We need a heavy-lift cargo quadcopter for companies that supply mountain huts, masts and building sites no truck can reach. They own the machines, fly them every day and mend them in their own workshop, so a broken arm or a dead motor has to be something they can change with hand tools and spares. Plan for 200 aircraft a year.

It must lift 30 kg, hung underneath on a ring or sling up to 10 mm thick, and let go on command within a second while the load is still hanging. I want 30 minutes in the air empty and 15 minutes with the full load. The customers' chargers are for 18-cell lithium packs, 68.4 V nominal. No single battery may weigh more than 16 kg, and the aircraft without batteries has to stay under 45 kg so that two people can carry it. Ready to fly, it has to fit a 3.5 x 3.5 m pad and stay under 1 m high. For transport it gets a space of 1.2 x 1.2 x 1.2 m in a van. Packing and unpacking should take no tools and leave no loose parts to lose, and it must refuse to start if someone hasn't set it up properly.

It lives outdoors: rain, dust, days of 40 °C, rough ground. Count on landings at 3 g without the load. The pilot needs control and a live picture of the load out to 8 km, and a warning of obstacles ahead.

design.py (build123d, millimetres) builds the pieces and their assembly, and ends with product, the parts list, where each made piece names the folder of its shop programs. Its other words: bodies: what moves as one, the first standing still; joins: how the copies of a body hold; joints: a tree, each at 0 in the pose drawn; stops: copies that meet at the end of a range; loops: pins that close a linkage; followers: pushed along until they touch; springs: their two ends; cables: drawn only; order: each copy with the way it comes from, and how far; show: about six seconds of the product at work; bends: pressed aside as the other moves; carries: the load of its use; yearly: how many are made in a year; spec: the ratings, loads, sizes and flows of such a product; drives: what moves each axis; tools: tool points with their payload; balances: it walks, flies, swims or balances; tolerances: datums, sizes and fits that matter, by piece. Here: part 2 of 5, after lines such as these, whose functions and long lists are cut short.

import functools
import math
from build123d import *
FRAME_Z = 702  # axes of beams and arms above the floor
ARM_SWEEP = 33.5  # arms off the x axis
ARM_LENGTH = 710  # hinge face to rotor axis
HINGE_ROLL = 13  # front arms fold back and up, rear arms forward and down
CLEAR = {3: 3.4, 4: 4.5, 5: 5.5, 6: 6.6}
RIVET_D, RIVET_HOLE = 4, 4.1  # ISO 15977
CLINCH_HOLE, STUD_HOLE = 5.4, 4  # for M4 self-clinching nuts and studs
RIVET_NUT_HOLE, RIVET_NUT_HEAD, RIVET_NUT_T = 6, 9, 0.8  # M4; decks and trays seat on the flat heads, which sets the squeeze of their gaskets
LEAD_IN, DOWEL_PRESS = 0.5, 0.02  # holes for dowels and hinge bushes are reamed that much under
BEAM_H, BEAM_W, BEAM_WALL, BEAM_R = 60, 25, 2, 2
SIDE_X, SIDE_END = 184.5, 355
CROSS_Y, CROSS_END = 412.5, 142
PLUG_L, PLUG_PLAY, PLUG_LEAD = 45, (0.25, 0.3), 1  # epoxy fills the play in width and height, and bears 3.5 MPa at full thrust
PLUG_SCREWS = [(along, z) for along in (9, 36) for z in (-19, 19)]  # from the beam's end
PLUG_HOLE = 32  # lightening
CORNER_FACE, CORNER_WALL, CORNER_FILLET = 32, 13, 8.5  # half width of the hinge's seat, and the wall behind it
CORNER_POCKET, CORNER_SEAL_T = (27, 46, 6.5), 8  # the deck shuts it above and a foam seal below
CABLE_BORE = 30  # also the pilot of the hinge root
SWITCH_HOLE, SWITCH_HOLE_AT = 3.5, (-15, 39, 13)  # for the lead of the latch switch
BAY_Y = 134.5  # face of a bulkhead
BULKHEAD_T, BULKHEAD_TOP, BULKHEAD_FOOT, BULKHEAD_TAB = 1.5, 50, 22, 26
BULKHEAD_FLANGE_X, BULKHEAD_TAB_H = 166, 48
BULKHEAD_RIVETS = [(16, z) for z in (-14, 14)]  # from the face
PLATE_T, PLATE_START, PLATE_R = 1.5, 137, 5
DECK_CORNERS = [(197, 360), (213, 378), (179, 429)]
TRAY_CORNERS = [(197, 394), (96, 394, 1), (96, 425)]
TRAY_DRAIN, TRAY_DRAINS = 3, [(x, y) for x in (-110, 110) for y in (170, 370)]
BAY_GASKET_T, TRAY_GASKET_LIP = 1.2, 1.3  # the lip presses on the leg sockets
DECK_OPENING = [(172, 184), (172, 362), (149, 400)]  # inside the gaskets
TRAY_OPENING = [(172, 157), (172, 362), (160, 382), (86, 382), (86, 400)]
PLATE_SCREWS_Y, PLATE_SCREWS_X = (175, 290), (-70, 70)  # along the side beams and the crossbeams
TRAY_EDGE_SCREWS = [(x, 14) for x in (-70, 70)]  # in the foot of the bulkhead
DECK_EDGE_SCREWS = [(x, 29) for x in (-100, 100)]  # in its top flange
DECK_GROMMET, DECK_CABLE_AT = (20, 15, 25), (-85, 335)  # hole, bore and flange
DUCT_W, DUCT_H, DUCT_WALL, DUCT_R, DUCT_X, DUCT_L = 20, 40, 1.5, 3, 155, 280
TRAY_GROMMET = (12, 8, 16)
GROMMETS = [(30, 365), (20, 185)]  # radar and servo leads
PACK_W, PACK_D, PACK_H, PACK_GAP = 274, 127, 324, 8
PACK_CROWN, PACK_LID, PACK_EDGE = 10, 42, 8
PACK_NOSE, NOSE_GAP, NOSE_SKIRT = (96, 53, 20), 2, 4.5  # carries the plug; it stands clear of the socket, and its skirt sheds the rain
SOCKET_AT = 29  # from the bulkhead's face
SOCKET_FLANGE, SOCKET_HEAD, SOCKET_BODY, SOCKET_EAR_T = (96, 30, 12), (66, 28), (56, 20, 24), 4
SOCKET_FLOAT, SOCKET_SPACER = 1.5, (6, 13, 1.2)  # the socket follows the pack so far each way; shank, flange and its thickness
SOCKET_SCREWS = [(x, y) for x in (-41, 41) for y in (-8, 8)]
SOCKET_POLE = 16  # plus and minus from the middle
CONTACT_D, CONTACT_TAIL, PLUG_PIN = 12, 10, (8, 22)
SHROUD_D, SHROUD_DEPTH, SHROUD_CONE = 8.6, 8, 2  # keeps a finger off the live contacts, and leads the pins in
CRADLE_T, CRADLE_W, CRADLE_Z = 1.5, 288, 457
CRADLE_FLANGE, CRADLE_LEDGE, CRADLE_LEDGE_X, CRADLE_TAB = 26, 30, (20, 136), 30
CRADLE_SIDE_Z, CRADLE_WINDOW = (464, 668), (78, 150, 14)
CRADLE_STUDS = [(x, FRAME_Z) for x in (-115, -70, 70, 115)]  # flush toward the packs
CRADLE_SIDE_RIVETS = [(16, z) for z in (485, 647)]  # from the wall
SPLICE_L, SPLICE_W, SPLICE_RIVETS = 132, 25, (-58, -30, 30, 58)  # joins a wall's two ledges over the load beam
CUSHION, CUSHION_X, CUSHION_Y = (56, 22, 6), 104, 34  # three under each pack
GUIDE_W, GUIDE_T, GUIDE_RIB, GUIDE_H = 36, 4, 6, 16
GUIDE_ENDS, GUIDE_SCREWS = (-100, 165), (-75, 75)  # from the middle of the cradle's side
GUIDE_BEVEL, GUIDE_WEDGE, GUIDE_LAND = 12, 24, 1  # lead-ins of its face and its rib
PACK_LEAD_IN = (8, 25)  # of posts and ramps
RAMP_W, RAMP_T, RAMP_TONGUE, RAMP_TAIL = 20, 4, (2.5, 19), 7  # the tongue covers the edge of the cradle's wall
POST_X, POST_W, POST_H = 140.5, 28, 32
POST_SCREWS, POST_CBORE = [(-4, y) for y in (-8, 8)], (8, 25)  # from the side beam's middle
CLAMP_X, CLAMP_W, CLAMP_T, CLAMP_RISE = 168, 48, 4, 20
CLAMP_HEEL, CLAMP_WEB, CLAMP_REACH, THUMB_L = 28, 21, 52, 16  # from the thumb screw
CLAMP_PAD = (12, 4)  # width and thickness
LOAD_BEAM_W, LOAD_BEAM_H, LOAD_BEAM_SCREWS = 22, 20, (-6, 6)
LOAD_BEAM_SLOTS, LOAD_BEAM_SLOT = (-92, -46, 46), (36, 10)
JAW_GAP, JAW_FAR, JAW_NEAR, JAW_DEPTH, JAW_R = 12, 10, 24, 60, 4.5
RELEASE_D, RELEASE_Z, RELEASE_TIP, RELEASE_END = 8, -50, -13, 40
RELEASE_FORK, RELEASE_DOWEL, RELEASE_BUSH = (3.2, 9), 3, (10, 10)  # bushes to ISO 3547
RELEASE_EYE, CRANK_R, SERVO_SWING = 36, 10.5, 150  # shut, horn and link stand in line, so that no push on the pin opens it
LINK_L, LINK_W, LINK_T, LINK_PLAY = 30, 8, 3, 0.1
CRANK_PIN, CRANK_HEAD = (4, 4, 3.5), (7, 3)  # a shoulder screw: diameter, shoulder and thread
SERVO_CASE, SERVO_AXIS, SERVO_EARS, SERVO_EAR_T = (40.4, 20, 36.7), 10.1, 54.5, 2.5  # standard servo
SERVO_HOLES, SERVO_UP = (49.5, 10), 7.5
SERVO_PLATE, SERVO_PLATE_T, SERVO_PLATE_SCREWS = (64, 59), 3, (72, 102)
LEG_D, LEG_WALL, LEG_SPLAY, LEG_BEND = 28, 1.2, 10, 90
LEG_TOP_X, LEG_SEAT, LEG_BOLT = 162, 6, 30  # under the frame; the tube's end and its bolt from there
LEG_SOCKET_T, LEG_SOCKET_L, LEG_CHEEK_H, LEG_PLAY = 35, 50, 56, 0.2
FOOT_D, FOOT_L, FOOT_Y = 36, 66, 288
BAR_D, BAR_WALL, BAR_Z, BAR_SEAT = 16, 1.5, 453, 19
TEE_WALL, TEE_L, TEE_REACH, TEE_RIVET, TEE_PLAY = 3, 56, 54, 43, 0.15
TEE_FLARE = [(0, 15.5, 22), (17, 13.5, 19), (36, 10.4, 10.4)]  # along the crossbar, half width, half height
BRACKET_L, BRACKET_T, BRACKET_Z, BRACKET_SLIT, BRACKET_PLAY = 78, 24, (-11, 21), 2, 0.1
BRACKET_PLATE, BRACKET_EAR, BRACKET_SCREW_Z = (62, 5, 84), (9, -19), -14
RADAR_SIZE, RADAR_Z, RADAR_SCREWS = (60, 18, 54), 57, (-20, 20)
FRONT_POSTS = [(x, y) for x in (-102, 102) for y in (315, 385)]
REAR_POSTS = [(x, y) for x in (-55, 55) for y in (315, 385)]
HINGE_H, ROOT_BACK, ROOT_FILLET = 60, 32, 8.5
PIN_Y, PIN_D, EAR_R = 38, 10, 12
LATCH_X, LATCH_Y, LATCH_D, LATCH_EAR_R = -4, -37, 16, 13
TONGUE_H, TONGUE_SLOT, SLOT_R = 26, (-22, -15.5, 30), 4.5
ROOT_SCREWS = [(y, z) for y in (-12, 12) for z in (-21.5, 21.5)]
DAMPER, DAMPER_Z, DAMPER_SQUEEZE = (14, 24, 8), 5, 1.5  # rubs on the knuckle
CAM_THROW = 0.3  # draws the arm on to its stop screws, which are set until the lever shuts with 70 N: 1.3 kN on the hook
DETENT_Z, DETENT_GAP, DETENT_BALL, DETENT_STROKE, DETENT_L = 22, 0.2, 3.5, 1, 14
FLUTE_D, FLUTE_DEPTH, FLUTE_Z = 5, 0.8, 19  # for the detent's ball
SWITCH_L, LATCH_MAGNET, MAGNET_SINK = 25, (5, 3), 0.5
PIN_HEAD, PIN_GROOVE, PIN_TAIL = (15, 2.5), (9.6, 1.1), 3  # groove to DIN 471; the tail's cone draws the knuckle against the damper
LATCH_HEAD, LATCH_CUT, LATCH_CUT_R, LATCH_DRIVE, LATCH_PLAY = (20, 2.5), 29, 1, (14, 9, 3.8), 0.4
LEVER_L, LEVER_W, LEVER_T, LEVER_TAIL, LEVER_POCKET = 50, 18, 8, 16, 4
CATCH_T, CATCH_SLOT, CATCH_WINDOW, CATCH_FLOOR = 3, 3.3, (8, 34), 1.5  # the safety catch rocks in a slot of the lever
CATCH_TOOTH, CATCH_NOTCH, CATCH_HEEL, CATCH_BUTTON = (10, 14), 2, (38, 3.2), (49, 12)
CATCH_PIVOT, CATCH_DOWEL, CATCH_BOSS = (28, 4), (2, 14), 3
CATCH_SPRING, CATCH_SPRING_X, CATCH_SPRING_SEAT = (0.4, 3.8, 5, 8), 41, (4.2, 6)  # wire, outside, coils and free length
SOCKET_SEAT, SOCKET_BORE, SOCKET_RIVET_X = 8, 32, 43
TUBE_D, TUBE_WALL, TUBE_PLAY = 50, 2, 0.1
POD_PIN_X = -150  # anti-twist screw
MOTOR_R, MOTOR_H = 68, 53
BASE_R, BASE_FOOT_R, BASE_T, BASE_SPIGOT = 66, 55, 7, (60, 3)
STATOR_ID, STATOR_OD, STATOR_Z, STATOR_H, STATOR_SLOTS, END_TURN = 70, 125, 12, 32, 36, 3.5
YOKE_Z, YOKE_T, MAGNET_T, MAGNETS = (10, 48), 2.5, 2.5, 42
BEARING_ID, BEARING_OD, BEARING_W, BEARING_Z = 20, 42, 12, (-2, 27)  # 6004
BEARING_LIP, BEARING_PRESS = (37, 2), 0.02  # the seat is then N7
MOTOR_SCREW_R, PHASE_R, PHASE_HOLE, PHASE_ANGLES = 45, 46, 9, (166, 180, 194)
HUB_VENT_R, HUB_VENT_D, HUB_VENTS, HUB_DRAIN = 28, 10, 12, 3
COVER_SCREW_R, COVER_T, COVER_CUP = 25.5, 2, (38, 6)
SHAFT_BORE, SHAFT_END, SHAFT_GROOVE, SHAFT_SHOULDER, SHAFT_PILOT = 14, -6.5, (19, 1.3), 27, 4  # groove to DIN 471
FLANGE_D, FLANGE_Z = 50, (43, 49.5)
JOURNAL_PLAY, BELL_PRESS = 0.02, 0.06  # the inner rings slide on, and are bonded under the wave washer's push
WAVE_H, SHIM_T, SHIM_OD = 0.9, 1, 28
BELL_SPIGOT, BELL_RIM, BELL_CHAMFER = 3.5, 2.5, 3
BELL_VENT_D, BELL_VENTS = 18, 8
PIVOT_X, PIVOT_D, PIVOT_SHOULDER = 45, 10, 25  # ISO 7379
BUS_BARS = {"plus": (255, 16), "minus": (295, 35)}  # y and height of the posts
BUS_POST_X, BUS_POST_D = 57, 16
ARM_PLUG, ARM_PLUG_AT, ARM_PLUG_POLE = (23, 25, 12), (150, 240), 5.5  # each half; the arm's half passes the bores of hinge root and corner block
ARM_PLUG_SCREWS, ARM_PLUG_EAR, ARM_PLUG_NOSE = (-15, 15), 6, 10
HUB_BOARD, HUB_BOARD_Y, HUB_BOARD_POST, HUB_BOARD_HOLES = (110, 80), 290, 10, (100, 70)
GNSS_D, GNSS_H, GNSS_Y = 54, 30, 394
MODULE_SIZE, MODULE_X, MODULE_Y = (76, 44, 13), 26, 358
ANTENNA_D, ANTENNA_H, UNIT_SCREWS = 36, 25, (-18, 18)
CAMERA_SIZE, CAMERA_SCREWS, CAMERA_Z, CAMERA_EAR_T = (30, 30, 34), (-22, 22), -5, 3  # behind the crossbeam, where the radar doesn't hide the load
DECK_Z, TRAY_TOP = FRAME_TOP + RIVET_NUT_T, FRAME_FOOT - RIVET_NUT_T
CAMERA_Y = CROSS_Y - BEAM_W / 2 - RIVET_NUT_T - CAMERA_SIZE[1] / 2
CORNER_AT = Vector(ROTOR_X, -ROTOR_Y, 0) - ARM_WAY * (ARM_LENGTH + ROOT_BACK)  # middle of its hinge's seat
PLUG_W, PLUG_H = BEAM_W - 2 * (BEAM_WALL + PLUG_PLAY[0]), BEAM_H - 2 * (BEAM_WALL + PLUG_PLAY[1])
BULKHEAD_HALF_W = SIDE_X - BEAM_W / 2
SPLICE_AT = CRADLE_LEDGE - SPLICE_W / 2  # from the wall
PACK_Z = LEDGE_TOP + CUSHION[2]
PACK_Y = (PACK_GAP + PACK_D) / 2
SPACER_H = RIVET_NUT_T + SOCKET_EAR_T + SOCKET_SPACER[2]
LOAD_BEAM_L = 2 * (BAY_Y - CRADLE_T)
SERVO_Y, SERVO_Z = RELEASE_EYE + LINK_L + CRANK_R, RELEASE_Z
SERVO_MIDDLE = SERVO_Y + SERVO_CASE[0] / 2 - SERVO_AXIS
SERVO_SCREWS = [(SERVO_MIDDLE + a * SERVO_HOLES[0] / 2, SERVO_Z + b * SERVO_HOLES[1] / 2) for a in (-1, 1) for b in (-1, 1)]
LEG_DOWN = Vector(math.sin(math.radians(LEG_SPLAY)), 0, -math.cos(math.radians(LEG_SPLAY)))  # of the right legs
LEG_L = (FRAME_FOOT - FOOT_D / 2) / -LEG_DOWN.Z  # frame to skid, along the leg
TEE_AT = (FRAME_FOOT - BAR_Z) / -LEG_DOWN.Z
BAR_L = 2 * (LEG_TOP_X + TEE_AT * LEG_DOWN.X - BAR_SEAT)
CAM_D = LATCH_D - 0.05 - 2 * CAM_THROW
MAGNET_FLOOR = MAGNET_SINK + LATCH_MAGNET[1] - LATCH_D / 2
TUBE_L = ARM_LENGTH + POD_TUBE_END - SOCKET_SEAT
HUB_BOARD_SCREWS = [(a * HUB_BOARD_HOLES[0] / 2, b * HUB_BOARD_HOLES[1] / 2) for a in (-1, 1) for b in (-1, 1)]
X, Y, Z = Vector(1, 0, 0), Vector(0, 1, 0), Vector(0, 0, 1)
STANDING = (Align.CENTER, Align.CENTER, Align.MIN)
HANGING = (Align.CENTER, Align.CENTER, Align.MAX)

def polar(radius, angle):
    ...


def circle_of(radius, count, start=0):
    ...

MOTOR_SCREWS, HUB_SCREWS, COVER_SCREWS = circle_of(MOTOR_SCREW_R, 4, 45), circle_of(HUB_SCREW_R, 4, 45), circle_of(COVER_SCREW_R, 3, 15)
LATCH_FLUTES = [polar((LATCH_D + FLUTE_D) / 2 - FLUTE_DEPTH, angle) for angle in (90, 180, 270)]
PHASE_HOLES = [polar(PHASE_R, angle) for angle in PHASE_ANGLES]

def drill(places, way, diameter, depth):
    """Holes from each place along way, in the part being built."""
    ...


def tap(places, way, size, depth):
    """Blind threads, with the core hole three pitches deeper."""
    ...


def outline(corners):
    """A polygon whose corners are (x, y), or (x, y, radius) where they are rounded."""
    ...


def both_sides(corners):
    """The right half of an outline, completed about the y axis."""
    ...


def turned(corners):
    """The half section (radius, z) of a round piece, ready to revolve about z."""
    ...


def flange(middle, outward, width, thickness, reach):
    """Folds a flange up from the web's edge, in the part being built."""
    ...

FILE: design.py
def hinge_pin_section():
    radius, head, groove, end = PIN_D / 2 - 0.02, PIN_HEAD[0] / 2, PIN_GROOVE[0] / 2, -HINGE_H - 0.1
    tail = end - PIN_GROOVE[1] - PIN_TAIL
    return [(0, PIN_HEAD[1]), (head - LEAD_IN, PIN_HEAD[1]), (head, PIN_HEAD[1] - LEAD_IN), (head, 0), (radius, 0), (radius, end), (groove, end),
            (groove, end - PIN_GROOVE[1]), (radius, end - PIN_GROOVE[1]), (radius, tail + DAMPER_SQUEEZE), (radius - DAMPER_SQUEEZE, tail), (0, tail)]


def make_hinge_pin():
    with BuildPart() as pin:
        revolve(turned(hinge_pin_section()), Axis.Z)
    return pin.part


def latch_shaft_section():
    radius, head, foot = LATCH_D / 2 - 0.02, LATCH_HEAD[0] / 2, -HINGE_H / 2
    shoulder = HINGE_H / 2 + LATCH_PLAY
    top = shoulder + LATCH_DRIVE[2]
    return [(0, top), (radius - LEAD_IN, top), (radius - LEAD_IN, shoulder), (radius, shoulder - LEAD_IN), (radius, foot), (head, foot), (head, foot - LATCH_HEAD[1] + LEAD_IN),
            (head - LEAD_IN, foot - LATCH_HEAD[1]), (0, foot - LATCH_HEAD[1])]


def make_latch_shaft():
    """An eccentric half round where the tongue hooks behind it; a quarter turn lets the tongue pass."""
    shoulder = HINGE_H / 2 + LATCH_PLAY
    with BuildPart() as shaft:
        revolve(turned(latch_shaft_section()), Axis.Z)
        with BuildSketch(Plane.XZ):
            RectangleRounded(LATCH_D, LATCH_CUT, LATCH_CUT_R, align=(Align.MIN, Align.CENTER))
        extrude(amount=LATCH_D, both=True, mode=Mode.SUBTRACT)
        with BuildSketch():
            Circle(LATCH_D)
            with Locations((-CAM_THROW, 0)):
                Circle(CAM_D / 2, mode=Mode.SUBTRACT)
        extrude(amount=LATCH_CUT / 2 - LATCH_CUT_R, both=True, mode=Mode.SUBTRACT)
        drill([(MAGNET_FLOOR, 0, -DETENT_Z)], -X, LATCH_MAGNET[0] + 0.1, LATCH_D)
        with BuildSketch(Plane.XY.offset(shoulder)):
            Circle(LATCH_D)
            SlotOverall(LATCH_DRIVE[0] - 0.06, LATCH_DRIVE[1] - 0.06, mode=Mode.SUBTRACT)
        extrude(amount=LATCH_DRIVE[2], mode=Mode.SUBTRACT)
        tap([(0, 0, shoulder + LATCH_DRIVE[2])], -Z, 5, 9)
        drill([(x, y, FLUTE_Z) for x, y in LATCH_FLUTES], Z, FLUTE_D, HINGE_H)
    return shaft.part


def lever_plan():
    half = LEVER_W / 2
    return outline([(-LEVER_TAIL, -half, 3), (12, -half, 20), (LEVER_L, 3 - half, 4), (LEVER_L, half - 3, 4), (12, half, 20), (-LEVER_TAIL, half, 3)])


def lever_slots():
    """Floor and outline of the window for the catch's tooth, and of the groove for its button."""
    start = CATCH_WINDOW[0]
    slots = []
    for floor, end in ((0, CATCH_WINDOW[1]), (CATCH_FLOOR, LEVER_L + CATCH_SLOT)):
        with BuildSketch() as slot:
            with Locations(((start + end) / 2, 0)):
                SlotOverall(end - start, CATCH_SLOT)
        slots.append((floor, slot.sketch))
    return slots


def make_latch_lever():
    with BuildPart() as lever:
        extrude(lever_plan(), LEVER_T)
        with BuildSketch():
            SlotOverall(*LATCH_DRIVE[:2])
        extrude(amount=LEVER_POCKET, mode=Mode.SUBTRACT)
        drill([(0, 0, 0)], Z, CLEAR[5], LEVER_T)
        for floor, slot in lever_slots():
            extrude(Pos(0, 0, floor) * slot, LEVER_T, mode=Mode.SUBTRACT)
        drill([(CATCH_SPRING_X, 0, CATCH_FLOOR)], Z, CATCH_SPRING_SEAT[0], LEVER_T)
        drill([(CATCH_PIVOT[0], -LEVER_W / 2, CATCH_PIVOT[1])], Y, CATCH_DOWEL[0] - DOWEL_PRESS, LEVER_W)
    return lever.part


def make_safety_catch():
    """Drawn as (x, z) of the lever. Its tooth drops into the root's notch when the lever is shut, and stands up for all to see when it isn't."""
    (near, far), (x, z), (heel, _), (end, top) = CATCH_TOOTH, CATCH_PIVOT, CATCH_HEEL, CATCH_BUTTON
    tip, low, high, seat = -LATCH_PLAY - CATCH_NOTCH, z - CATCH_BOSS, z + CATCH_BOSS, CATCH_FLOOR + CATCH_SPRING_SEAT[1]
    with BuildPart() as catch:
        extrude(outline([(near, tip), (far, tip), (far, low, 0.5), (x + CATCH_BOSS, low, 1), (CATCH_WINDOW[1] - 1, CATCH_HEEL[1], 1), CATCH_HEEL, (heel, seat, 0.5), (end, seat, 1),
                         (end, top, 2), (heel, top, 3), (x + CATCH_BOSS, high, 3), (near, high, 2)]), CATCH_T)
        drill([(x, z, 0)], Z, CATCH_DOWEL[0] + 0.1, CATCH_T)
    return catch.part


def make_catch_spring():
    return make_coil_spring(CATCH_SPRING, CATCH_SPRING_SEAT[1])


def make_latch_magnet():
    with BuildPart() as magnet:
        Cylinder(LATCH_MAGNET[0] / 2, LATCH_MAGNET[1], align=STANDING)
    return magnet.part


def make_latch_switch():
    """Bought; z = 0 is the end that faces the magnet in the shut latch shaft."""
    with BuildPart() as switch:
        Cylinder(3, SWITCH_L, align=HANGING)
        chamfer(switch.edges().filter_by(GeomType.CIRCLE), LEAD_IN)
    return switch.part


def make_arm_tube(roll):
    """Bought: roll-wrapped, ground, cut and drilled to order. x = 0 at the hinge face."""
    with BuildPart() as tube:
        with BuildSketch(Plane.YZ.offset(SOCKET_SEAT)):
            Circle(TUBE_D / 2)
            Circle(TUBE_D / 2 - TUBE_WALL, mode=Mode.SUBTRACT)
        extrude(amount=TUBE_L)
        for side in (-1, 1):
            drill([(SOCKET_RIVET_X, 0, 0)], Vector(0, *polar(side, 90 + roll)), RIVET_HOLE, TUBE_D)
        drill([(ARM_LENGTH + POD_PIN_X, 0, 0)], -Z, 5.1, TUBE_D)
    return tube.part


# ---------------------------------------------------------------- Landing gear


def make_leg_hoop():
    """Two legs and their skid, in the plane x = 0; z = 0 is the frame's underside."""
    with BuildPart() as hoop:
        with BuildLine() as path:
            FilletPolyline((0, -CROSS_Y, -LEG_SEAT), (0, -CROSS_Y, -LEG_L), (0, CROSS_Y, -LEG_L), (0, CROSS_Y, -LEG_SEAT), radius=LEG_BEND)
        with BuildSketch(Plane((0, -CROSS_Y, -LEG_SEAT))):
            Circle(LEG_D / 2)
            Circle(LEG_D / 2 - LEG_WALL, mode=Mode.SUBTRACT)
        sweep(path=path.wire())
        for down, diameter in ((LEG_BOLT, CLEAR[5]), (TEE_AT, RIVET_HOLE)):
            drill([(0, -CROSS_Y - LEG_D, -down)], Y, diameter, 2 * (CROSS_Y + LEG_D))
    return hoop.part


def leg_socket_plan():
    """Front view (x, z); the origin is where the leg's axis meets the frame."""
    across, half = Vector(-LEG_DOWN.Z, LEG_DOWN.X), LEG_SOCKET_T / 2
    down = Vector(LEG_DOWN.X, LEG_DOWN.Z)
    outer, inner, waist = down * LEG_SOCKET_L + across * half, down * LEG_SOCKET_L - across * half, down * 16 - across * half
    start, end = CROSS_END - PLUG_L - LEG_TOP_X, CROSS_END - LEG_TOP_X - 1
    return outline([(half / across.X, 0), (end, 0, SLOT_R), (end, LEG_CHEEK_H, 6), (start, LEG_CHEEK_H, 6), (start, -5, 4), (waist.X, waist.Y, 12),
                    (inner.X, inner.Y, 2), (outer.X, outer.Y, 2)])


def make_leg_socket():
    with BuildPart() as socket:
        extrude(Plane.XZ * leg_socket_plan(), LEG_SOCKET_T / 2, both=True)
        Box(200, BEAM_W + 0.2, LEG_CHEEK_H, align=STANDING, mode=Mode.SUBTRACT)  # straddles the crossbeam
        drill([LEG_DOWN * LEG_SEAT], LEG_DOWN, LEG_D + LEG_PLAY, LEG_SOCKET_L)
        drill([LEG_DOWN * LEG_BOLT - Y * LEG_SOCKET_T / 2], Y, CLEAR[5], LEG_SOCKET_T)
        drill([(CROSS_END - along - LEG_TOP_X, -LEG_SOCKET_T / 2, BEAM_H / 2 + z) for along, z in PLUG_SCREWS], Y, CLEAR[5], LEG_SOCKET_T)
    return socket.part


def make_foot_sleeve():
    with BuildPart() as sleeve:
        Cylinder(FOOT_D / 2, FOOT_L)
        Cylinder(LEG_D / 2, FOOT_L, mode=Mode.SUBTRACT)
    return sleeve.part


def make_crossbar():
    with BuildPart() as bar:
        Cylinder(BAR_D / 2, BAR_L, rotation=(0, 90, 0))
        Cylinder(BAR_D / 2 - BAR_WALL, BAR_L, rotation=(0, 90, 0), mode=Mode.SUBTRACT)
        drill([(side * (BAR_L / 2 + BAR_SEAT - TEE_RIVET), -BAR_D / 2, 0) for side in (-1, 1)], Y, RIVET_HOLE, BAR_D)
    return bar.part


TEE_WAY = Vector(LEG_DOWN.Z, 0, LEG_DOWN.X)  # of the crossbar, as it lies in the tee


def tee_form(leg, bar, inset):
    """The leg runs along z; the crossbar leaves toward -x and flares into it."""
    with BuildPart() as form:
        for along, wide, high in TEE_FLARE:
            with BuildSketch(Plane(TEE_WAY * along, x_dir=Y, z_dir=TEE_WAY)):
                Ellipse(wide - inset, high - inset)
        loft()
        Cylinder(leg, 2 * TEE_L)
        with Locations(Plane((0, 0, 0), x_dir=Y, z_dir=TEE_WAY)):
            Cylinder(bar, 2 * TEE_REACH, align=STANDING)
    return form.part


def tee_room():
    return tee_form((LEG_D + TEE_PLAY) / 2, (BAR_D + TEE_PLAY) / 2, TEE_WALL)


def tee_draft(hand):
    """Ends the three mouths of a shell, with draft from the split."""
    side, (run, _, rise) = LEG_D, TEE_WAY
    ends = [((TEE_REACH - rise * z) / run, z) for z in (-TEE_L / 2, TEE_L / 2)]
    with BuildPart() as draft:
        extrude(Plane.XZ * outline([*ends, (side, TEE_L / 2), (side, -TEE_L / 2)]), -hand * LEG_D, taper=3)
    return draft.part


def make_tee_shell(hand):
    """Two shells are bonded and riveted round leg and crossbar; hand 1 lies at +y."""
    with BuildPart() as shell:
        add(tee_form(LEG_D / 2 + TEE_WALL, BAR_D / 2 + TEE_WALL, 0))
        add(tee_draft(hand), mode=Mode.INTERSECT)
        add(tee_room(), mode=Mode.SUBTRACT)
        drill([(0, 0, 0), TEE_WAY * TEE_RIVET], Y * hand, RIVET_HOLE + 0.2, LEG_D)
    return shell.part


def make_tee_shell_left():
    return make_tee_shell(1)


def make_tee_shell_right():
    return make_tee_shell(-1)


def bracket_plan():
    """Front view (x, z) about the crossbar."""
    (low, high), (width, _, top), (ear, foot) = BRACKET_Z, BRACKET_PLATE, BRACKET_EAR
    half = BRACKET_L / 2
    return outline(both_sides([(half - ear, low, 3.5), (half - ear, foot, 2), (half, foot, 2), (half, high, 4), (width / 2, high, 3.5), (width / 2, top, 4)]))


def make_radar_bracket():
    ears = [(side * (BRACKET_L - BRACKET_EAR[0]) / 2, 0, BRACKET_SCREW_Z) for side in (-1, 1)]
    with BuildPart() as bracket:
        extrude(Plane.XZ * bracket_plan(), BRACKET_T / 2, both=True)
        with Locations((0, BRACKET_T / 2 - BRACKET_PLATE[1], BRACKET_Z[1])):
            Box(BRACKET_L, BRACKET_T, BRACKET_PLATE[2], align=(Align.CENTER, Align.MAX, Align.MIN), mode=Mode.SUBTRACT)
        drill([(-BRACKET_L / 2, 0, 0)], X, BAR_D + BRACKET_PLAY, BRACKET_L)
        chamfer(bracket.edges(Select.LAST).filter_by(GeomType.CIRCLE).sort_by(Axis.X)[0], LEAD_IN)
        Box(BRACKET_L, BRACKET_SLIT, BRACKET_T, align=HANGING, mode=Mode.SUBTRACT)
        drill(ears, -Y, CLEAR[3], BRACKET_T)
        drill(ears, Y, 3, BRACKET_T)
        drill([(x, 0, RADAR_Z) for x in RADAR_SCREWS], Y, CLEAR[4], BRACKET_T)
    return bracket.part


def make_radar():
    """Bought; y = 0 is its back."""
    width, depth, height = RADAR_SIZE
    with BuildPart() as radar:
        extrude(Plane.XZ * outline(both_sides([(width / 2, -height / 2, 12), (width / 2, height / 2, 3)])), depth)
        fillet(radar.faces().sort_by(Axis.Y)[0].edges(), 2.5)
        drill([(x, 0, 0) for x in RADAR_SCREWS], -Y, 4, 7)
    return radar.part


# ---------------------------------------------------------------- Frame


def beam_section():
    with BuildSketch() as section:
        RectangleRounded(BEAM_W, BEAM_H, BEAM_R)
        Rectangle(BEAM_W - 2 * BEAM_WALL, BEAM_H - 2 * BEAM_WALL, mode=Mode.SUBTRACT)
    return section.sketch


def side_beam_holes():
    """Places, way and diameter of each row of holes, and whether they take rivet nuts; the beam lies along y with its outer face at +x."""
    ends = (-1, 1)
    return [([(BEAM_W / 2, end * (SIDE_END - along), z) for end in ends for along, z in PLUG_SCREWS], -X, CLEAR[5], False),
            ([(-BEAM_W / 2, end * (BAY_Y + along), z) for end in ends for along, z in BULKHEAD_RIVETS], X, RIVET_HOLE, False),
            *[([(0, end * y, side * BEAM_H / 2) for end in ends for y in PLATE_SCREWS_Y], -side * Z, RIVET_NUT_HOLE, True) for side in ends],
            ([(x, y, BEAM_H / 2) for x, y in POST_SCREWS], -Z, RIVET_NUT_HOLE, True)]


def crossbeam_holes():
    """The same for a crossbeam, which lies along x with its outer face at -y."""
    ends = (-1, 1)
    return [*[([(end * (CROSS_END - along), side * BEAM_W / 2, z) for end in ends for along, z in PLUG_SCREWS], -side * Y, CLEAR[5], False) for side in ends],
            *[([(x, 0, side * BEAM_H / 2) for x in PLATE_SCREWS_X], -side * Z, RIVET_NUT_HOLE, True) for side in ends],
            ([(x, BEAM_W / 2, CAMERA_Z) for x in CAMERA_SCREWS], -Y, RIVET_NUT_HOLE, True)]


def drill_walls(rows):
    """Those holes, in the beam being built."""
    for places, way, diameter, _ in rows:
        drill(places, way, diameter, BEAM_WALL)


def make_side_beam():
    with BuildPart() as beam:
        extrude(Plane.XZ * beam_section(), SIDE_END, both=True)
        drill_walls(side_beam_holes())
    return beam.part


def make_crossbeam():
    with BuildPart() as beam:
        extrude(Plane.YZ * beam_section(), CROSS_END, both=True)
        drill_walls(crossbeam_holes())
    return beam.part


def corner_point(hand, x, y, z=0):
    """A point of the front right corner as it lies in the block: x along the arm from the hinge's seat. Hand -1 is the left block."""
    spot = (Vector(x, y, 0) - CORNER_AT).rotate(Axis.Z, ARM_SWEEP)
    return Vector(spot.X, hand * spot.Y, z)


def corner_way(hand, way):
    return corner_point(hand, way.X, way.Y) - corner_point(hand, 0, 0)


def corner_plan(hand):
    half, side_end, cross_end = PLUG_W / 2, -SIDE_END + PLUG_L, CROSS_END - PLUG_L
    points = [(SIDE_X + half, -SIDE_END - 6, CORNER_FILLET), (SIDE_X + half, side_end, 2), (SIDE_X - half, side_end, 2), (SIDE_X - half, -SIDE_END - 7, CORNER_FILLET),
              (CROSS_END + 7, -CROSS_Y + half, CORNER_FILLET), (cross_end, -CROSS_Y + half, 2), (cross_end, -CROSS_Y - half, 2), (CROSS_END + 8, -CROSS_Y - half, CORNER_FILLET)]
    return outline([(0, -hand * CORNER_FACE, 2), (0, hand * CORNER_FACE, 2), *[(*tuple(corner_point(hand, x, y))[:2], radius) for x, y, radius in points]])


def corner_steps(hand):
    """Where the block is cut down, top and bottom, to fit into the beams."""
    boxes = [(SIDE_X - BEAM_W, SIDE_X + BEAM_W, -SIDE_END, -SIDE_END + 2 * PLUG_L), (CROSS_END - 2 * PLUG_L, CROSS_END, -CROSS_Y - BEAM_W, -CROSS_Y + BEAM_W)]
    return [outline([tuple(corner_point(hand, x, y))[:2] for x, y in ((x0, y0), (x1, y0), (x1, y1), (x0, y1))]) for x0, x1, y0, y1 in boxes]


def corner_tips(hand):
    """Middle of each plug's end, and the way that it points."""
    return [(corner_point(hand, SIDE_X, PLUG_L - SIDE_END), corner_way(hand, Y)), (corner_point(hand, CROSS_END - PLUG_L, -CROSS_Y), corner_way(hand, -X))]


def switch_hole(hand):
    """Place and way of the hole for the latch switch's lead, which is sealed in."""
    x, y, z = SWITCH_HOLE_AT
    return Vector(x, -hand * y, z), corner_way(hand, Y)


def corner_pocket():
    with BuildSketch() as pocket:
        with Locations((-CORNER_WALL - CORNER_POCKET[0] / 2, 0)):
            RectangleRounded(*CORNER_POCKET)
    return pocket.sketch


def corner_holes(hand):
    """Places, way, diameter, depth and thread of the holes that are drilled in the jig."""
    side_face, cross_face = SIDE_X + PLUG_W / 2, -CROSS_Y - PLUG_W / 2
    middle = (PLUG_SCREWS[0][0] + PLUG_SCREWS[-1][0]) / 2
    inward, backward = corner_way(hand, -X), corner_way(hand, Y)
    seat = [Vector(0, y, z).rotate(Axis.X, hand * HINGE_ROLL) for y, z in ROOT_SCREWS]
    return [([Vector(0, 0, 0)], -X, CABLE_BORE, 52, False), (seat, -X, 6, CORNER_WALL + 3, True),
            ([corner_point(hand, side_face, -SIDE_END + along, z) for along, z in PLUG_SCREWS], inward, 5, PLUG_W, True),
            ([corner_point(hand, CROSS_END - along, cross_face, z) for along, z in PLUG_SCREWS], backward, CLEAR[5], PLUG_W, False),
            ([corner_point(hand, side_face, -SIDE_END + middle)], inward, PLUG_HOLE, PLUG_W, False),
            ([corner_point(hand, CROSS_END - middle, cross_face)], backward, PLUG_HOLE, PLUG_W, False),
            ([switch_hole(hand)[0]], backward, SWITCH_HOLE, PLUG_W, False)]

def make_corner_block(hand):
    with BuildPart() as block:
        extrude(corner_plan(hand), BEAM_H / 2, both=True)
        extrude(corner_pocket(), BEAM_H / 2, both=True, mode=Mode.SUBTRACT)
        for step in corner_steps(hand):
            for side in (-1, 1):
                extrude(Pos(0, 0, side * PLUG_H / 2) * step, side * BEAM_H, mode=Mode.SUBTRACT)
        for tip, way in corner_tips(hand):
            with BuildSketch(Plane(tip, x_dir=way, z_dir=way.cross(Z))):
                with GridLocations(1, PLUG_H, 1, 2):
                    RegularPolygon(PLUG_LEAD, 4)
            extrude(amount=BEAM_W / 2, both=True, mode=Mode.SUBTRACT)
        for places, way, diameter, depth, _ in corner_holes(hand):
            drill([place - way for place in places], way, diameter, depth + 2)
    return block.part


def make_corner_block_right():
    return make_corner_block(1)


def make_corner_block_left():
    return make_corner_block(-1)


def make_corner_seal():
    with BuildPart() as seal:
        extrude(corner_pocket(), CORNER_SEAL_T)
    return seal.part


def socket_window(size):
    """Round the socket's body or flange."""
    with BuildSketch() as window:
        RectangleRounded(size[0] + 2 * SOCKET_FLOAT + 1, size[1] + 2 * SOCKET_FLOAT + 1, 3.5)
    return window.sketch


def duct_windows():
    with BuildSketch() as windows:
        with Locations((-DUCT_X, 0), (DUCT_X, 0)):
            RectangleRounded(DUCT_W + 0.3, DUCT_H + 0.3, DUCT_R)
    return windows.sketch


TOP_NUTS = [(x, SOCKET_AT + y) for x, y in SOCKET_SCREWS] + DECK_EDGE_SCREWS


def make_bulkhead():
    """The web lies on z = 0 with y up; its flanges point away from the batteries."""
    thick, bend = BULKHEAD_T, 2 * BULKHEAD_T
    half_w, half_h = BULKHEAD_HALF_W - bend, BEAM_H / 2 - bend
    with BuildPart() as bulkhead:
        with BuildSketch():
            Rectangle(2 * half_w, 2 * half_h)
            add(duct_windows(), mode=Mode.SUBTRACT)
        extrude(amount=thick)
        flange((0, half_h, 0), Y, 2 * BULKHEAD_FLANGE_X, thick, BULKHEAD_TOP)
        flange((0, -half_h, 0), -Y, 2 * BULKHEAD_FLANGE_X, thick, BULKHEAD_FOOT)
        for side in (-1, 1):
            flange((side * half_w, 0, 0), side * X, BULKHEAD_TAB_H, thick, BULKHEAD_TAB)
            drill([(side * BULKHEAD_HALF_W, z, along) for along, z in BULKHEAD_RIVETS], -side * X, RIVET_HOLE + 0.1, thick)
        drill([(x, z - FRAME_Z, 0) for x, z in CRADLE_STUDS], Z, CLEAR[4], thick)
        drill([(x, BEAM_H / 2, along) for x, along in TOP_NUTS], -Y, CLINCH_HOLE, thick)
        drill([(x, -BEAM_H / 2, along) for x, along in TRAY_EDGE_SCREWS], Y, CLINCH_HOLE, thick)
        extrude(Plane((0, BEAM_H / 2, SOCKET_AT), x_dir=X, z_dir=-Y) * socket_window(SOCKET_BODY), thick, mode=Mode.SUBTRACT)
    return bulkhead.part


def make_duct():
    with BuildPart() as duct:
        with BuildSketch(Plane.XZ):
            RectangleRounded(DUCT_W, DUCT_H, DUCT_R)
            offset(amount=-DUCT_WALL, mode=Mode.SUBTRACT)
        extrude(amount=DUCT_L / 2, both=True)
    return duct.part


# Decks and trays are drawn as they lie at the nose; those of the tail are turned round.
PLATE_SCREWS = [(side * SIDE_X, -y) for side in (-1, 1) for y in PLATE_SCREWS_Y] + [(x, -CROSS_Y) for x in PLATE_SCREWS_X]
DECK_EDGE, TRAY_EDGE = ([(x, -BAY_Y - along) for x, along in screws] for screws in (DECK_EDGE_SCREWS, TRAY_EDGE_SCREWS))


def plate_plan(corners):
    return outline(both_sides([(corners[0][0], -PLATE_START, PLATE_R), *[(x, -y, *(radius or [PLATE_R])) for x, y, *radius in corners]]))


def deck_holes(front):
    """(diameter, places) of the round holes."""
    posts = [(x, -y) for x, y in (FRONT_POSTS if front else REAR_POSTS)]
    units = [(x, -GNSS_Y) for x in UNIT_SCREWS if front]
    return [(CLEAR[4], PLATE_SCREWS + DECK_EDGE + posts + units), (DECK_GROMMET[0], [(DECK_CABLE_AT[0] * (1 if front else -1), -DECK_CABLE_AT[1])])]


def tray_holes(front):
    both = [(CLEAR[4], PLATE_SCREWS + TRAY_EDGE), (TRAY_DRAIN, [(x, -y) for x, y in TRAY_DRAINS]),
            (CLEAR[3], [(side * ARM_PLUG_AT[0] + x, ARM_PLUG[1] / 2 - ARM_PLUG_AT[1]) for side in (-1, 1) for x in ARM_PLUG_SCREWS])]
    if front:
        return [*both, (CLEAR[3], [(x, y - HUB_BOARD_Y) for x, y in HUB_BOARD_SCREWS]), (TRAY_GROMMET[0], [(x, -y) for x, y in GROMMETS]), (DECK_GROMMET[0], [(0, -CAMERA_Y)])]
    return [*both, (CLEAR[5], [(side * BUS_POST_X, -y) for side in (-1, 1) for y, _ in BUS_BARS.values()]),
            (CLEAR[4], [(side * MODULE_X, y - MODULE_Y) for side in (-1, 1) for y in UNIT_SCREWS])]


def make_plate(corners, holes, window):
    with BuildPart() as plate:
        extrude(plate_plan(corners), PLATE_T)
        for diameter, places in holes:
            drill([(x, y, 0) for x, y in places], Z, diameter, PLATE_T)
        if window:  # a deck lifts off over its battery socket
            extrude(Pos(0, -BAY_Y - SOCKET_AT) * socket_window(SOCKET_FLANGE), PLATE_T, mode=Mode.SUBTRACT)
    return plate.part


def bay_opening(corners):
    return outline(both_sides([(x, -y, PLATE_R) for x, y in corners]))


def make_deck_gasket():
    """Stuck on the frame; it runs on under the battery socket."""
    with BuildPart() as gasket:
        extrude(plate_plan(DECK_CORNERS), BAY_GASKET_T)
        extrude(bay_opening(DECK_OPENING), BAY_GASKET_T, mode=Mode.SUBTRACT)
        extrude(Pos(0, -BAY_Y - SOCKET_AT) * socket_window(SOCKET_BODY), BAY_GASKET_T, mode=Mode.SUBTRACT)
        drill([(x, y, 0) for x, y in PLATE_SCREWS + DECK_EDGE], Z, RIVET_NUT_HEAD + 0.5, BAY_GASKET_T)
        drill([(x, y - BAY_Y - SOCKET_AT, 0) for x, y in SOCKET_SCREWS], Z, SOCKET_SPACER[0], BAY_GASKET_T)
    return gasket.part


def make_tray_gasket():
    """Stuck on the tray."""
    (side, notch_y), _, (notch_x, end) = TRAY_CORNERS
    x, y = notch_x + TRAY_GASKET_LIP, notch_y + TRAY_GASKET_LIP
    with BuildPart() as gasket:
        extrude(plate_plan([(side, y), (x, y, 0.5), (x, end)]), BAY_GASKET_T)
        extrude(bay_opening(TRAY_OPENING), BAY_GASKET_T, mode=Mode.SUBTRACT)
        drill([(x, y, 0) for x, y in PLATE_SCREWS + TRAY_EDGE], Z, RIVET_NUT_HEAD + 0.5, BAY_GASKET_T)
    return gasket.part


def make_front_deck():
    return make_plate(DECK_CORNERS, deck_holes(True), True)


def make_rear_deck():
    return make_plate(DECK_CORNERS, deck_holes(False), True)


def make_front_tray():
    return make_plate(TRAY_CORNERS, tray_holes(True), False)


def make_rear_tray():
    return make_plate(TRAY_CORNERS, tray_holes(False), False)


# ---------------------------------------------------------------- Battery cradle and load release


def cradle_wall_web():
    """Right half of the web's outline; y = 0 is the cradle's underside. The tab carries the load beam."""
    bend, tab = 2 * CRADLE_T, CRADLE_TAB / 2
    half, top = CRADLE_W / 2 - CRADLE_T - bend, FRAME_Z + 12 - CRADLE_Z
    relief = CRADLE_LEDGE_X[0] - 2
    return [(tab, CRADLE_T - LOAD_BEAM_H - 1), (tab, bend + 2), (relief, bend + 2), (relief, bend), (half, bend), (half, top)]


def make_cradle_wall():
    thick, bend = CRADLE_T, 2 * CRADLE_T
    half, (low, high), (inner, outer) = CRADLE_W / 2 - thick - bend, CRADLE_SIDE_Z, CRADLE_LEDGE_X
    with BuildPart() as wall:
        extrude(outline(both_sides(cradle_wall_web())), thick)
        for side in (-1, 1):
            flange((side * half, (low + high) / 2 - CRADLE_Z, 0), side * X, high - low, thick, CRADLE_FLANGE)
            flange((side * (inner + outer) / 2, bend, 0), -Y, outer - inner, thick, CRADLE_LEDGE)
            drill([(side * (half + bend), z - CRADLE_Z, along) for along, z in CRADLE_SIDE_RIVETS], -side * X, RIVET_HOLE + 0.1, thick)
        drill([(x, z - CRADLE_Z, 0) for x, z in CRADLE_STUDS], Z, STUD_HOLE, thick)
        drill([(x, 0, SPLICE_AT) for x in SPLICE_RIVETS], Y, RIVET_HOLE + 0.1, thick)
        drill([(x, thick - LOAD_BEAM_H / 2, 0) for x in LOAD_BEAM_SCREWS], Z, CLEAR[5], thick)
    return wall.part


def make_ledge_splice():
    """With it the ledges are one flange, which takes a swinging load's push along the load beam."""
    with BuildPart() as splice:
        with BuildSketch():
            RectangleRounded(SPLICE_L, SPLICE_W, 3)
        extrude(amount=CRADLE_T)
        drill([(x, 0, 0) for x in SPLICE_RIVETS], Z, RIVET_HOLE + 0.1, CRADLE_T)
        drill([(0, 0, 0)], Z, CLEAR[4], CRADLE_T)
    return splice.part


def make_pack_cushion():
    """Solid rubber, 70 Shore A: the cushions carry the pack, and the socket carries none of it."""
    with BuildPart() as cushion:
        with BuildSketch():
            RectangleRounded(*CUSHION[:2], 3)
        extrude(amount=CUSHION[2])
    return cushion.part


def make_cradle_side():
    (low, high), (width, height, radius) = CRADLE_SIDE_Z, CRADLE_WINDOW
    with BuildPart() as panel:
        with BuildSketch():
            RectangleRounded(2 * BAY_Y - 4, high - low, 4)
            with GridLocations(width + GUIDE_W + 4, 1, 2, 1):
                RectangleRounded(width, height, radius, mode=Mode.SUBTRACT)
        extrude(amount=CRADLE_T)
        drill([(side * (BAY_Y - along), z - (low + high) / 2, 0) for side in (-1, 1) for along, z in CRADLE_SIDE_RIVETS], Z, RIVET_HOLE + 0.1, CRADLE_T)
        drill([(0, y, 0) for y in GUIDE_SCREWS], Z, 3.2, CRADLE_T)
    return panel.part


def guide_section():
    return both_sides([(GUIDE_W / 2, 0), (GUIDE_W / 2, GUIDE_T), (GUIDE_RIB / 2, GUIDE_T), (GUIDE_RIB / 2, GUIDE_H)])


def guide_rib():
    """As (x, z); its wedge parts the two packs."""
    foot, tip = GUIDE_ENDS[0], GUIDE_ENDS[1] - GUIDE_BEVEL
    return outline(both_sides([(GUIDE_RIB / 2, foot), (GUIDE_RIB / 2, tip - GUIDE_WEDGE), (GUIDE_LAND / 2, tip)]))


def guide_bevel():
    """What is cut off its top, as (y, z)."""
    top = GUIDE_ENDS[1]
    return outline([(GUIDE_LAND, top), (GUIDE_T, top - GUIDE_BEVEL), (GUIDE_T, top)])


def make_battery_guide():
    foot, top = GUIDE_ENDS
    with BuildPart() as guide:
        with Locations((0, GUIDE_T / 2, foot)):
            Box(GUIDE_W, GUIDE_T, top - foot, align=STANDING)
        extrude(Plane.XZ * guide_rib(), -GUIDE_H)
        extrude(Plane.YZ * guide_bevel(), GUIDE_W / 2, both=True, mode=Mode.SUBTRACT)
        drill([(0, 0, z) for z in GUIDE_SCREWS], Y, 2.3, GUIDE_H)
    return guide.part


def make_pack_ramp():
    """Leads a pack past the deck's edge and the cradle's wall; the origin is its screw, on the deck."""
    (run, rise), (thick, deep) = PACK_LEAD_IN, RAMP_TONGUE
    back = DECK_EDGE_SCREWS[0][1]
    face, top = back + thick, RAMP_T + rise
    with BuildPart() as ramp:
        extrude(Plane.YZ * outline([(-RAMP_TAIL, 0), (back + 0.2, 0), (back + 0.2, -deep), (face, -deep, 1), (face, RAMP_T, 10), (face - run, top, 1), (face - run - RAMP_T, top, 1),
                                    (RAMP_TAIL, RAMP_T, 3), (-RAMP_TAIL, RAMP_T, 1)]), RAMP_W / 2, both=True)
        drill([(0, 0, 0)], Z, CLEAR[4], RAMP_T)
    return ramp.part


def post_plan():
    """Side view (x, z), from the middle of the side beam's top."""
    (run, rise), face = PACK_LEAD_IN, POST_X - SIDE_X
    return outline([(face, 0, 1), (BEAM_W / 2, 0), (BEAM_W / 2, POST_H), (face + run, POST_H, 2), (face, POST_H - rise, 10)])


def make_pack_post():
    """Leads the packs in from the side, and carries their clamp."""
    with BuildPart() as post:
        extrude(Plane.XZ * post_plan(), POST_W / 2, both=True)
        drill([(x, y, 0) for x, y in POST_SCREWS], Z, CLEAR[4], POST_H)
        drill([(x, y, 0) for x, y in POST_SCREWS], Z, RIVET_NUT_HEAD + 0.5, RIVET_NUT_T)
        drill([(x, y, POST_H) for x, y in POST_SCREWS], -Z, *POST_CBORE)
        tap([(CLAMP_X - SIDE_X, 0, POST_H)], -Z, 6, THUMB_L)
    return post.part


def make_pack_clamp():
    """Presses both packs on their cushions; slackened, it swings aside about its screw, which is the origin."""
    thick, web, top = CLAMP_T, -CLAMP_WEB, CLAMP_RISE + CLAMP_T
    with BuildPart() as clamp:
        extrude(Plane.XZ * outline([(CLAMP_HEEL, 0), (CLAMP_HEEL, thick), (web + thick, thick, thick), (web + thick, top, 2 * thick), (-CLAMP_REACH, top),
                                    (-CLAMP_REACH, CLAMP_RISE), (web, CLAMP_RISE, thick), (web, 0, 2 * thick)]), CLAMP_W / 2, both=True)
        ends = clamp.edges().filter_by(Axis.Z).group_by(Axis.X)
        fillet(ends[0] + ends[-1], thick)
        drill([(0, 0, 0)], Z, CLEAR[6], thick)
    return clamp.part


def make_clamp_pad():
    with BuildPart() as pad:
        with BuildSketch():
            RectangleRounded(CLAMP_PAD[0], CLAMP_W, CLAMP_T)
        extrude(amount=CLAMP_PAD[1])
    return pad.part


def load_beam_plan():
    """Side view (y, z): a bar with two lugs, between which the load's ring hangs on the release pin."""
    half, gap, low = LOAD_BEAM_L / 2, JAW_GAP / 2, -LOAD_BEAM_H
    with BuildSketch() as plan:
        add(outline([(half, 0), (-half, 0), (-half, low), (-gap - JAW_FAR, low, JAW_R), (-gap - JAW_FAR, -JAW_DEPTH, 3), (-gap, -JAW_DEPTH, 3), (-gap, low - 6, JAW_R),
                     (gap, low - 6, JAW_R), (gap, -JAW_DEPTH, 3), (gap + JAW_NEAR, -JAW_DEPTH, 3), (gap + JAW_NEAR, low, JAW_R), (half, low)]))
        with Locations(*[(y, low / 2) for y in LOAD_BEAM_SLOTS]):
            SlotOverall(*LOAD_BEAM_SLOT, mode=Mode.SUBTRACT)
    return plan.sketch


def make_load_beam():
    with BuildPart() as beam:
        extrude(Plane.YZ * load_beam_plan(), LOAD_BEAM_W / 2, both=True)
        drill([(0, -JAW_GAP - JAW_FAR, RELEASE_Z)], Y, RELEASE_BUSH[0], 2 * JAW_GAP + JAW_FAR + JAW_NEAR)
        for end in (-1, 1):
            tap([(x, end * LOAD_BEAM_L / 2, -LOAD_BEAM_H / 2) for x in LOAD_BEAM_SCREWS], -end * Y, 5, 11.5)
            tap([(0, end * (BAY_Y - SPLICE_AT), 0)], -Z, 4, 8)
        tap([(LOAD_BEAM_W / 2, y, -LOAD_BEAM_H / 2) for y in SERVO_PLATE_SCREWS], -X, 4, 8)
    return beam.part


def make_release_pin():
    """Along z from its tip; the link works in its fork."""
    length, (slot, deep) = RELEASE_END - RELEASE_TIP, RELEASE_FORK
    with BuildPart() as pin:
        Cylinder(RELEASE_D / 2 - 0.02, length, align=STANDING)
        chamfer(pin.edges().filter_by(GeomType.CIRCLE), LEAD_IN)
        with Locations((0, 0, length)):
            Box(slot, RELEASE_D, deep, align=HANGING, mode=Mode.SUBTRACT)
        drill([(-RELEASE_D / 2, 0, RELEASE_EYE - RELEASE_TIP)], X, RELEASE_DOWEL - DOWEL_PRESS, RELEASE_D)
    return pin.part


def link_holes():
    """Place and diameter of the eyes for the pin's dowel and the horn's screw."""
    return [(0, RELEASE_DOWEL + LINK_PLAY), (LINK_L, CRANK_PIN[0] + LINK_PLAY)]


def make_release_link():
    """A dry ring with 30 kg on it holds the pin with 180 N, which takes 2.1 N m at the horn."""
    with BuildPart() as link:
        with BuildSketch():
            with Locations((LINK_L / 2, 0)):
                SlotCenterToCenter(LINK_L, LINK_W)
        extrude(amount=LINK_T)
        for x, diameter in link_holes():
            drill([(x, 0, 0)], Z, diameter, LINK_T)
    return link.part


def servo_window():
    """Open below, where the servo slides in."""
    with BuildSketch() as window:
        with Locations((SERVO_MIDDLE, SERVO_Z - SERVO_CASE[1] / 2)):
            RectangleRounded(SERVO_CASE[0] + 0.8, 2 * SERVO_CASE[1] + 0.8, 1)
    return window.sketch


def make_servo_plate():
    """Drawn as (y, z) of the load beam."""
    with BuildPart() as plate:
        with BuildSketch():
            with Locations((SERVO_MIDDLE, -1 - SERVO_PLATE[1] / 2)):
                RectangleRounded(*SERVO_PLATE, 3)
            add(servo_window(), mode=Mode.SUBTRACT)
        extrude(amount=SERVO_PLATE_T)
        drill([(y, z, 0) for y, z in SERVO_SCREWS], Z, 3, SERVO_PLATE_T)
        drill([(y, -LOAD_BEAM_H / 2, 0) for y in SERVO_PLATE_SCREWS], Z, CLEAR[4], SERVO_PLATE_T)
    return plate.part


def make_servo_case():
    """Bought; the output points to -z, and z = 0 is the face of the ears that seats."""
    length, width, height = SERVO_CASE
    middle = length / 2 - SERVO_AXIS
    with BuildPart() as case:
        with Locations((middle, 0, -SERVO_UP)):
            Box(length, width, height, align=STANDING)
        fillet(case.edges().filter_by(Axis.Z), 1.5)
        with Locations((middle, 0, 0)):
            Box(SERVO_EARS, width - 1, SERVO_EAR_T, align=STANDING)
        with Locations((0, 0, -SERVO_UP)):
            Cylinder(6.5, 1.6, align=HANGING)
        drill([(y - SERVO_Y, z - SERVO_Z, 0) for y, z in SERVO_SCREWS], Z, 3.4, SERVO_EAR_T)
    return case.part


def make_servo_horn():
    """Bought with the servo; it points to -x, and z = 0 is its outer face."""
    height = LOAD_BEAM_W / 2 + SERVO_PLATE_T - SERVO_UP - 1.6 - CRANK_PIN[1] / 2
    with BuildPart() as horn:
        with BuildSketch():
            Circle(6)
            with Locations((-CRANK_R / 2, 0)):
                SlotCenterToCenter(CRANK_R, LINK_W)
        extrude(amount=height - 0.2)
        Cylinder(4.5, height, align=STANDING)
        drill([(-CRANK_R, 0, 0)], Z, 3, height)
    return horn.part


def make_battery():
    """Bought; it stands on z = 0, and its nose with the plug points to -y."""
    half, (nose_w, nose_l, nose_h) = PACK_W / 2, PACK_NOSE
    seat, plug = DECK_Z + SOCKET_FLANGE[2] + NOSE_GAP - PACK_Z, PACK_Y - BAY_Y - SOCKET_AT
    with BuildPart() as pack:
        with BuildSketch(Plane.XZ):
            with BuildLine():
                Polyline((half, PACK_H - PACK_CROWN), (half, 0), (-half, 0), (-half, PACK_H - PACK_CROWN))
                ThreePointArc((-half, PACK_H - PACK_CROWN), (0, PACK_H), (half, PACK_H - PACK_CROWN))
            make_face()
        extrude(amount=PACK_D / 2, both=True)
        fillet(pack.edges().filter_by(lambda edge: edge.center().Z > 1), PACK_EDGE)
        with BuildSketch(Plane.XY.offset(PACK_H - PACK_LID)):  # seam of the lid
            Rectangle(PACK_W, PACK_D)
            RectangleRounded(PACK_W - 2, PACK_D - 2, PACK_EDGE - 1, mode=Mode.SUBTRACT)
        extrude(amount=1.5, mode=Mode.SUBTRACT)
        with BuildSketch(Plane.XY.offset(seat - NOSE_SKIRT)):
            with Locations((0, (4 - PACK_D - nose_l) / 2)):
                RectangleRounded(nose_w, nose_l + 4, 4)
        extrude(amount=NOSE_SKIRT + nose_h)
        extrude(Pos(0, plug, seat) * socket_window(SOCKET_HEAD), -NOSE_SKIRT, mode=Mode.SUBTRACT)
        with Locations(*[(side * SOCKET_POLE, plug, seat) for side in (-1, 1)]):
            Cylinder(PLUG_PIN[0] / 2, PLUG_PIN[1], align=HANGING)
        chamfer(pack.edges(Select.LAST).group_by(Axis.Z)[0], 1)
        with BuildSketch(Plane.XY.offset(PACK_H)):  # sunk handle
            with GridLocations(1, 46, 1, 2):
                RectangleRounded(120, 24, 8)
        extrude(amount=-28, mode=Mode.SUBTRACT)
    return pack.part


def make_battery_socket():
    """Bought; it floats on the deck gasket at z = 0, under the flanges of four spacers."""
    length, width, height = SOCKET_FLANGE
    with BuildPart() as socket:
        with BuildSketch():
            RectangleRounded(length, width, 4)
        extrude(amount=SOCKET_EAR_T)
        with BuildSketch():
            RectangleRounded(*SOCKET_HEAD, 4)
        extrude(amount=height)
        with BuildSketch():
            RectangleRounded(*SOCKET_BODY[:2], 3)
        extrude(amount=-SOCKET_BODY[2])
        drill([(side * SOCKET_POLE, 0, height - SHROUD_DEPTH) for side in (-1, 1)], -Z, CONTACT_D, height + SOCKET_BODY[2])
        with Locations(*[(side * SOCKET_POLE, 0, height) for side in (-1, 1)]):
            CounterSinkHole(SHROUD_D / 2, SHROUD_D / 2 + SHROUD_CONE, SHROUD_DEPTH, 90)
        drill([(x, y, 0) for x, y in SOCKET_SCREWS], Z, SOCKET_SPACER[0] + 2 * SOCKET_FLOAT, SOCKET_EAR_T)
    return socket.part


def make_socket_contact():
    """Bought in the socket; z = 0 is the socket's top, and the lead is soldered to the tail and sleeved."""
    with BuildPart() as contact:
        with Locations((0, 0, -SHROUD_DEPTH)):
            Cylinder(CONTACT_D / 2, SOCKET_FLANGE[2] + SOCKET_BODY[2] + CONTACT_TAIL - SHROUD_DEPTH, align=HANGING)
        drill([(0, 0, 0)], -Z, *PLUG_PIN)
    return contact.part


def socket_spacer_section():
    (shank, across, thick), bore = SOCKET_SPACER, 4.2
    return [(bore / 2, 0), (shank / 2, 0), (shank / 2, SPACER_H - thick), (across / 2, SPACER_H - thick), (across / 2, SPACER_H), (bore / 2, SPACER_H)]


def make_socket_spacer():
    with BuildPart() as spacer:
        revolve(turned(socket_spacer_section()), Axis.Z)
    return spacer.part


# ---------------------------------------------------------------- Motor


def motor_base_section():
    seat, lip = BEARING_Z[1] + BEARING_W, BEARING_Z[1] + BEARING_W + BEARING_LIP[1]
    spigot, foot, hub, bore = BASE_SPIGOT[0] / 2, -BASE_SPIGOT[1], STATOR_ID / 2 - 0.03, (BEARING_OD - BEARING_PRESS) / 2
    return [(bore + LEAD_IN, foot), (spigot - LEAD_IN, foot), (spigot, foot + LEAD_IN), (spigot, 0), (BASE_FOOT_R, 0), (BASE_R, BASE_T - 1.5), (BASE_R, BASE_T),
            (hub + 2, BASE_T), (hub + 2, STATOR_Z), (hub, STATOR_Z), (hub, lip - 1), (hub - 1, lip), (BEARING_LIP[0] / 2, lip), (BEARING_LIP[0] / 2, seat),
            (bore, seat), (bore, foot + LEAD_IN)]


def hub_drains():
    """Place and way of the hole that lets rain and cooling air out of each vent."""
    return [(Vector(x, y, BASE_T + 2), -Vector(x, y).normalized()) for x, y in circle_of(STATOR_ID / 2 + 2, HUB_VENTS)]


def make_motor_base():
    lip = BEARING_Z[1] + BEARING_W + BEARING_LIP[1]
    with BuildPart() as base:
        revolve(turned(motor_base_section()), Axis.Z)
        drill([(x, y, 0) for x, y in MOTOR_SCREWS], Z, 5, BASE_T)
        drill([(x, y, 0) for x, y in PHASE_HOLES], Z, PHASE_HOLE, BASE_T)
        drill([(x, y, lip) for x, y in circle_of(HUB_VENT_R, HUB_VENTS)], -Z, HUB_VENT_D, lip - BASE_T)
        for place, way in hub_drains():
            drill([place], way, HUB_DRAIN, STATOR_ID / 2 + 2 - HUB_VENT_R)
        tap([(x, y, -BASE_SPIGOT[1]) for x, y in COVER_SCREWS], Z, 3, 7)
    return base.part


def bell_section():
    step, spigot, under = YOKE_Z[1], MOTOR_R - YOKE_T - 0.03, FLANGE_Z[1]
    foot, bore = step - BELL_SPIGOT, BEARING_ID / 2
    return [(bore, under), (spigot - BELL_RIM - 2, under), (spigot - BELL_RIM, under - 2), (spigot - BELL_RIM, foot), (spigot - LEAD_IN, foot), (spigot, foot + LEAD_IN),
            (spigot, step), (MOTOR_R, step), (MOTOR_R, MOTOR_H - BELL_CHAMFER), (MOTOR_R - BELL_CHAMFER, MOTOR_H), (bore, MOTOR_H)]


def make_rotor_bell():
    with BuildPart() as bell:
        revolve(turned(bell_section()), Axis.Z)
        drill([(x, y, MOTOR_H) for x, y in HUB_SCREWS], -Z, CLEAR[5], MOTOR_H - FLANGE_Z[0])
        drill([(x, y, MOTOR_H) for x, y in circle_of(PIVOT_X, BELL_VENTS)], -Z, BELL_VENT_D, MOTOR_H - FLANGE_Z[0])
    return bell.part


def rotor_shaft_section():
    journal, pilot, bore, flange_r, groove = (BEARING_ID - JOURNAL_PLAY) / 2, (BEARING_ID + BELL_PRESS) / 2, SHAFT_BORE / 2, FLANGE_D / 2, SHAFT_GROOVE[0] / 2
    clip, shoulder, top = BEARING_Z[0] - SHIM_T, BEARING_Z[1] + BEARING_W + WAVE_H, MOTOR_H + SHAFT_PILOT
    return [(bore, SHAFT_END), (journal - LEAD_IN, SHAFT_END), (journal, SHAFT_END + LEAD_IN), (journal, clip - SHAFT_GROOVE[1]), (groove, clip - SHAFT_GROOVE[1]),
            (groove, clip), (journal, clip), (journal, shoulder), (SHAFT_SHOULDER / 2, shoulder), (SHAFT_SHOULDER / 2, FLANGE_Z[0]), (flange_r, FLANGE_Z[0]),
            (flange_r, FLANGE_Z[1]), (pilot, FLANGE_Z[1]), (pilot, MOTOR_H - LEAD_IN), (journal - 0.02, MOTOR_H - LEAD_IN / 2), (journal - 0.02, top - LEAD_IN),
            (journal - LEAD_IN, top), (bore, top)]


def make_rotor_shaft():
    with BuildPart() as shaft:
        revolve(turned(rotor_shaft_section()), Axis.Z)
        drill([(x, y, FLANGE_Z[0]) for x, y in HUB_SCREWS], Z, 5, FLANGE_Z[1] - FLANGE_Z[0])
    return shaft.part


def bearing_cover_section():
    """z = 0 is the face that seats on the motor's base."""
    rim, pilot, (cup, deep) = BASE_SPIGOT[0] / 2 - 0.5, BEARING_OD / 2 - 0.05, COVER_CUP
    return [(0, 1.5 - deep), (cup / 2 - 2, 1.5 - deep), (cup / 2 - 2, 0.8), (pilot, 0.8), (pilot, 0), (rim, 0), (rim, -COVER_T), (cup / 2, -COVER_T),
            (cup / 2, 1 - deep), (cup / 2 - 1, -deep), (0, -deep)]


def make_bearing_cover():
    with BuildPart() as cover:
        revolve(turned(bearing_cover_section()), Axis.Z)
        drill([(x, y, 0) for x, y in COVER_SCREWS], -Z, CLEAR[3], COVER_T)
    return cover.part


def make_bearing_spacer():
    """Passes the thrust from the lower outer ring to the upper one."""
    return make_ring(BEARING_LIP[0], BEARING_OD - 0.2, BEARING_Z[1] - BEARING_Z[0] - BEARING_W)
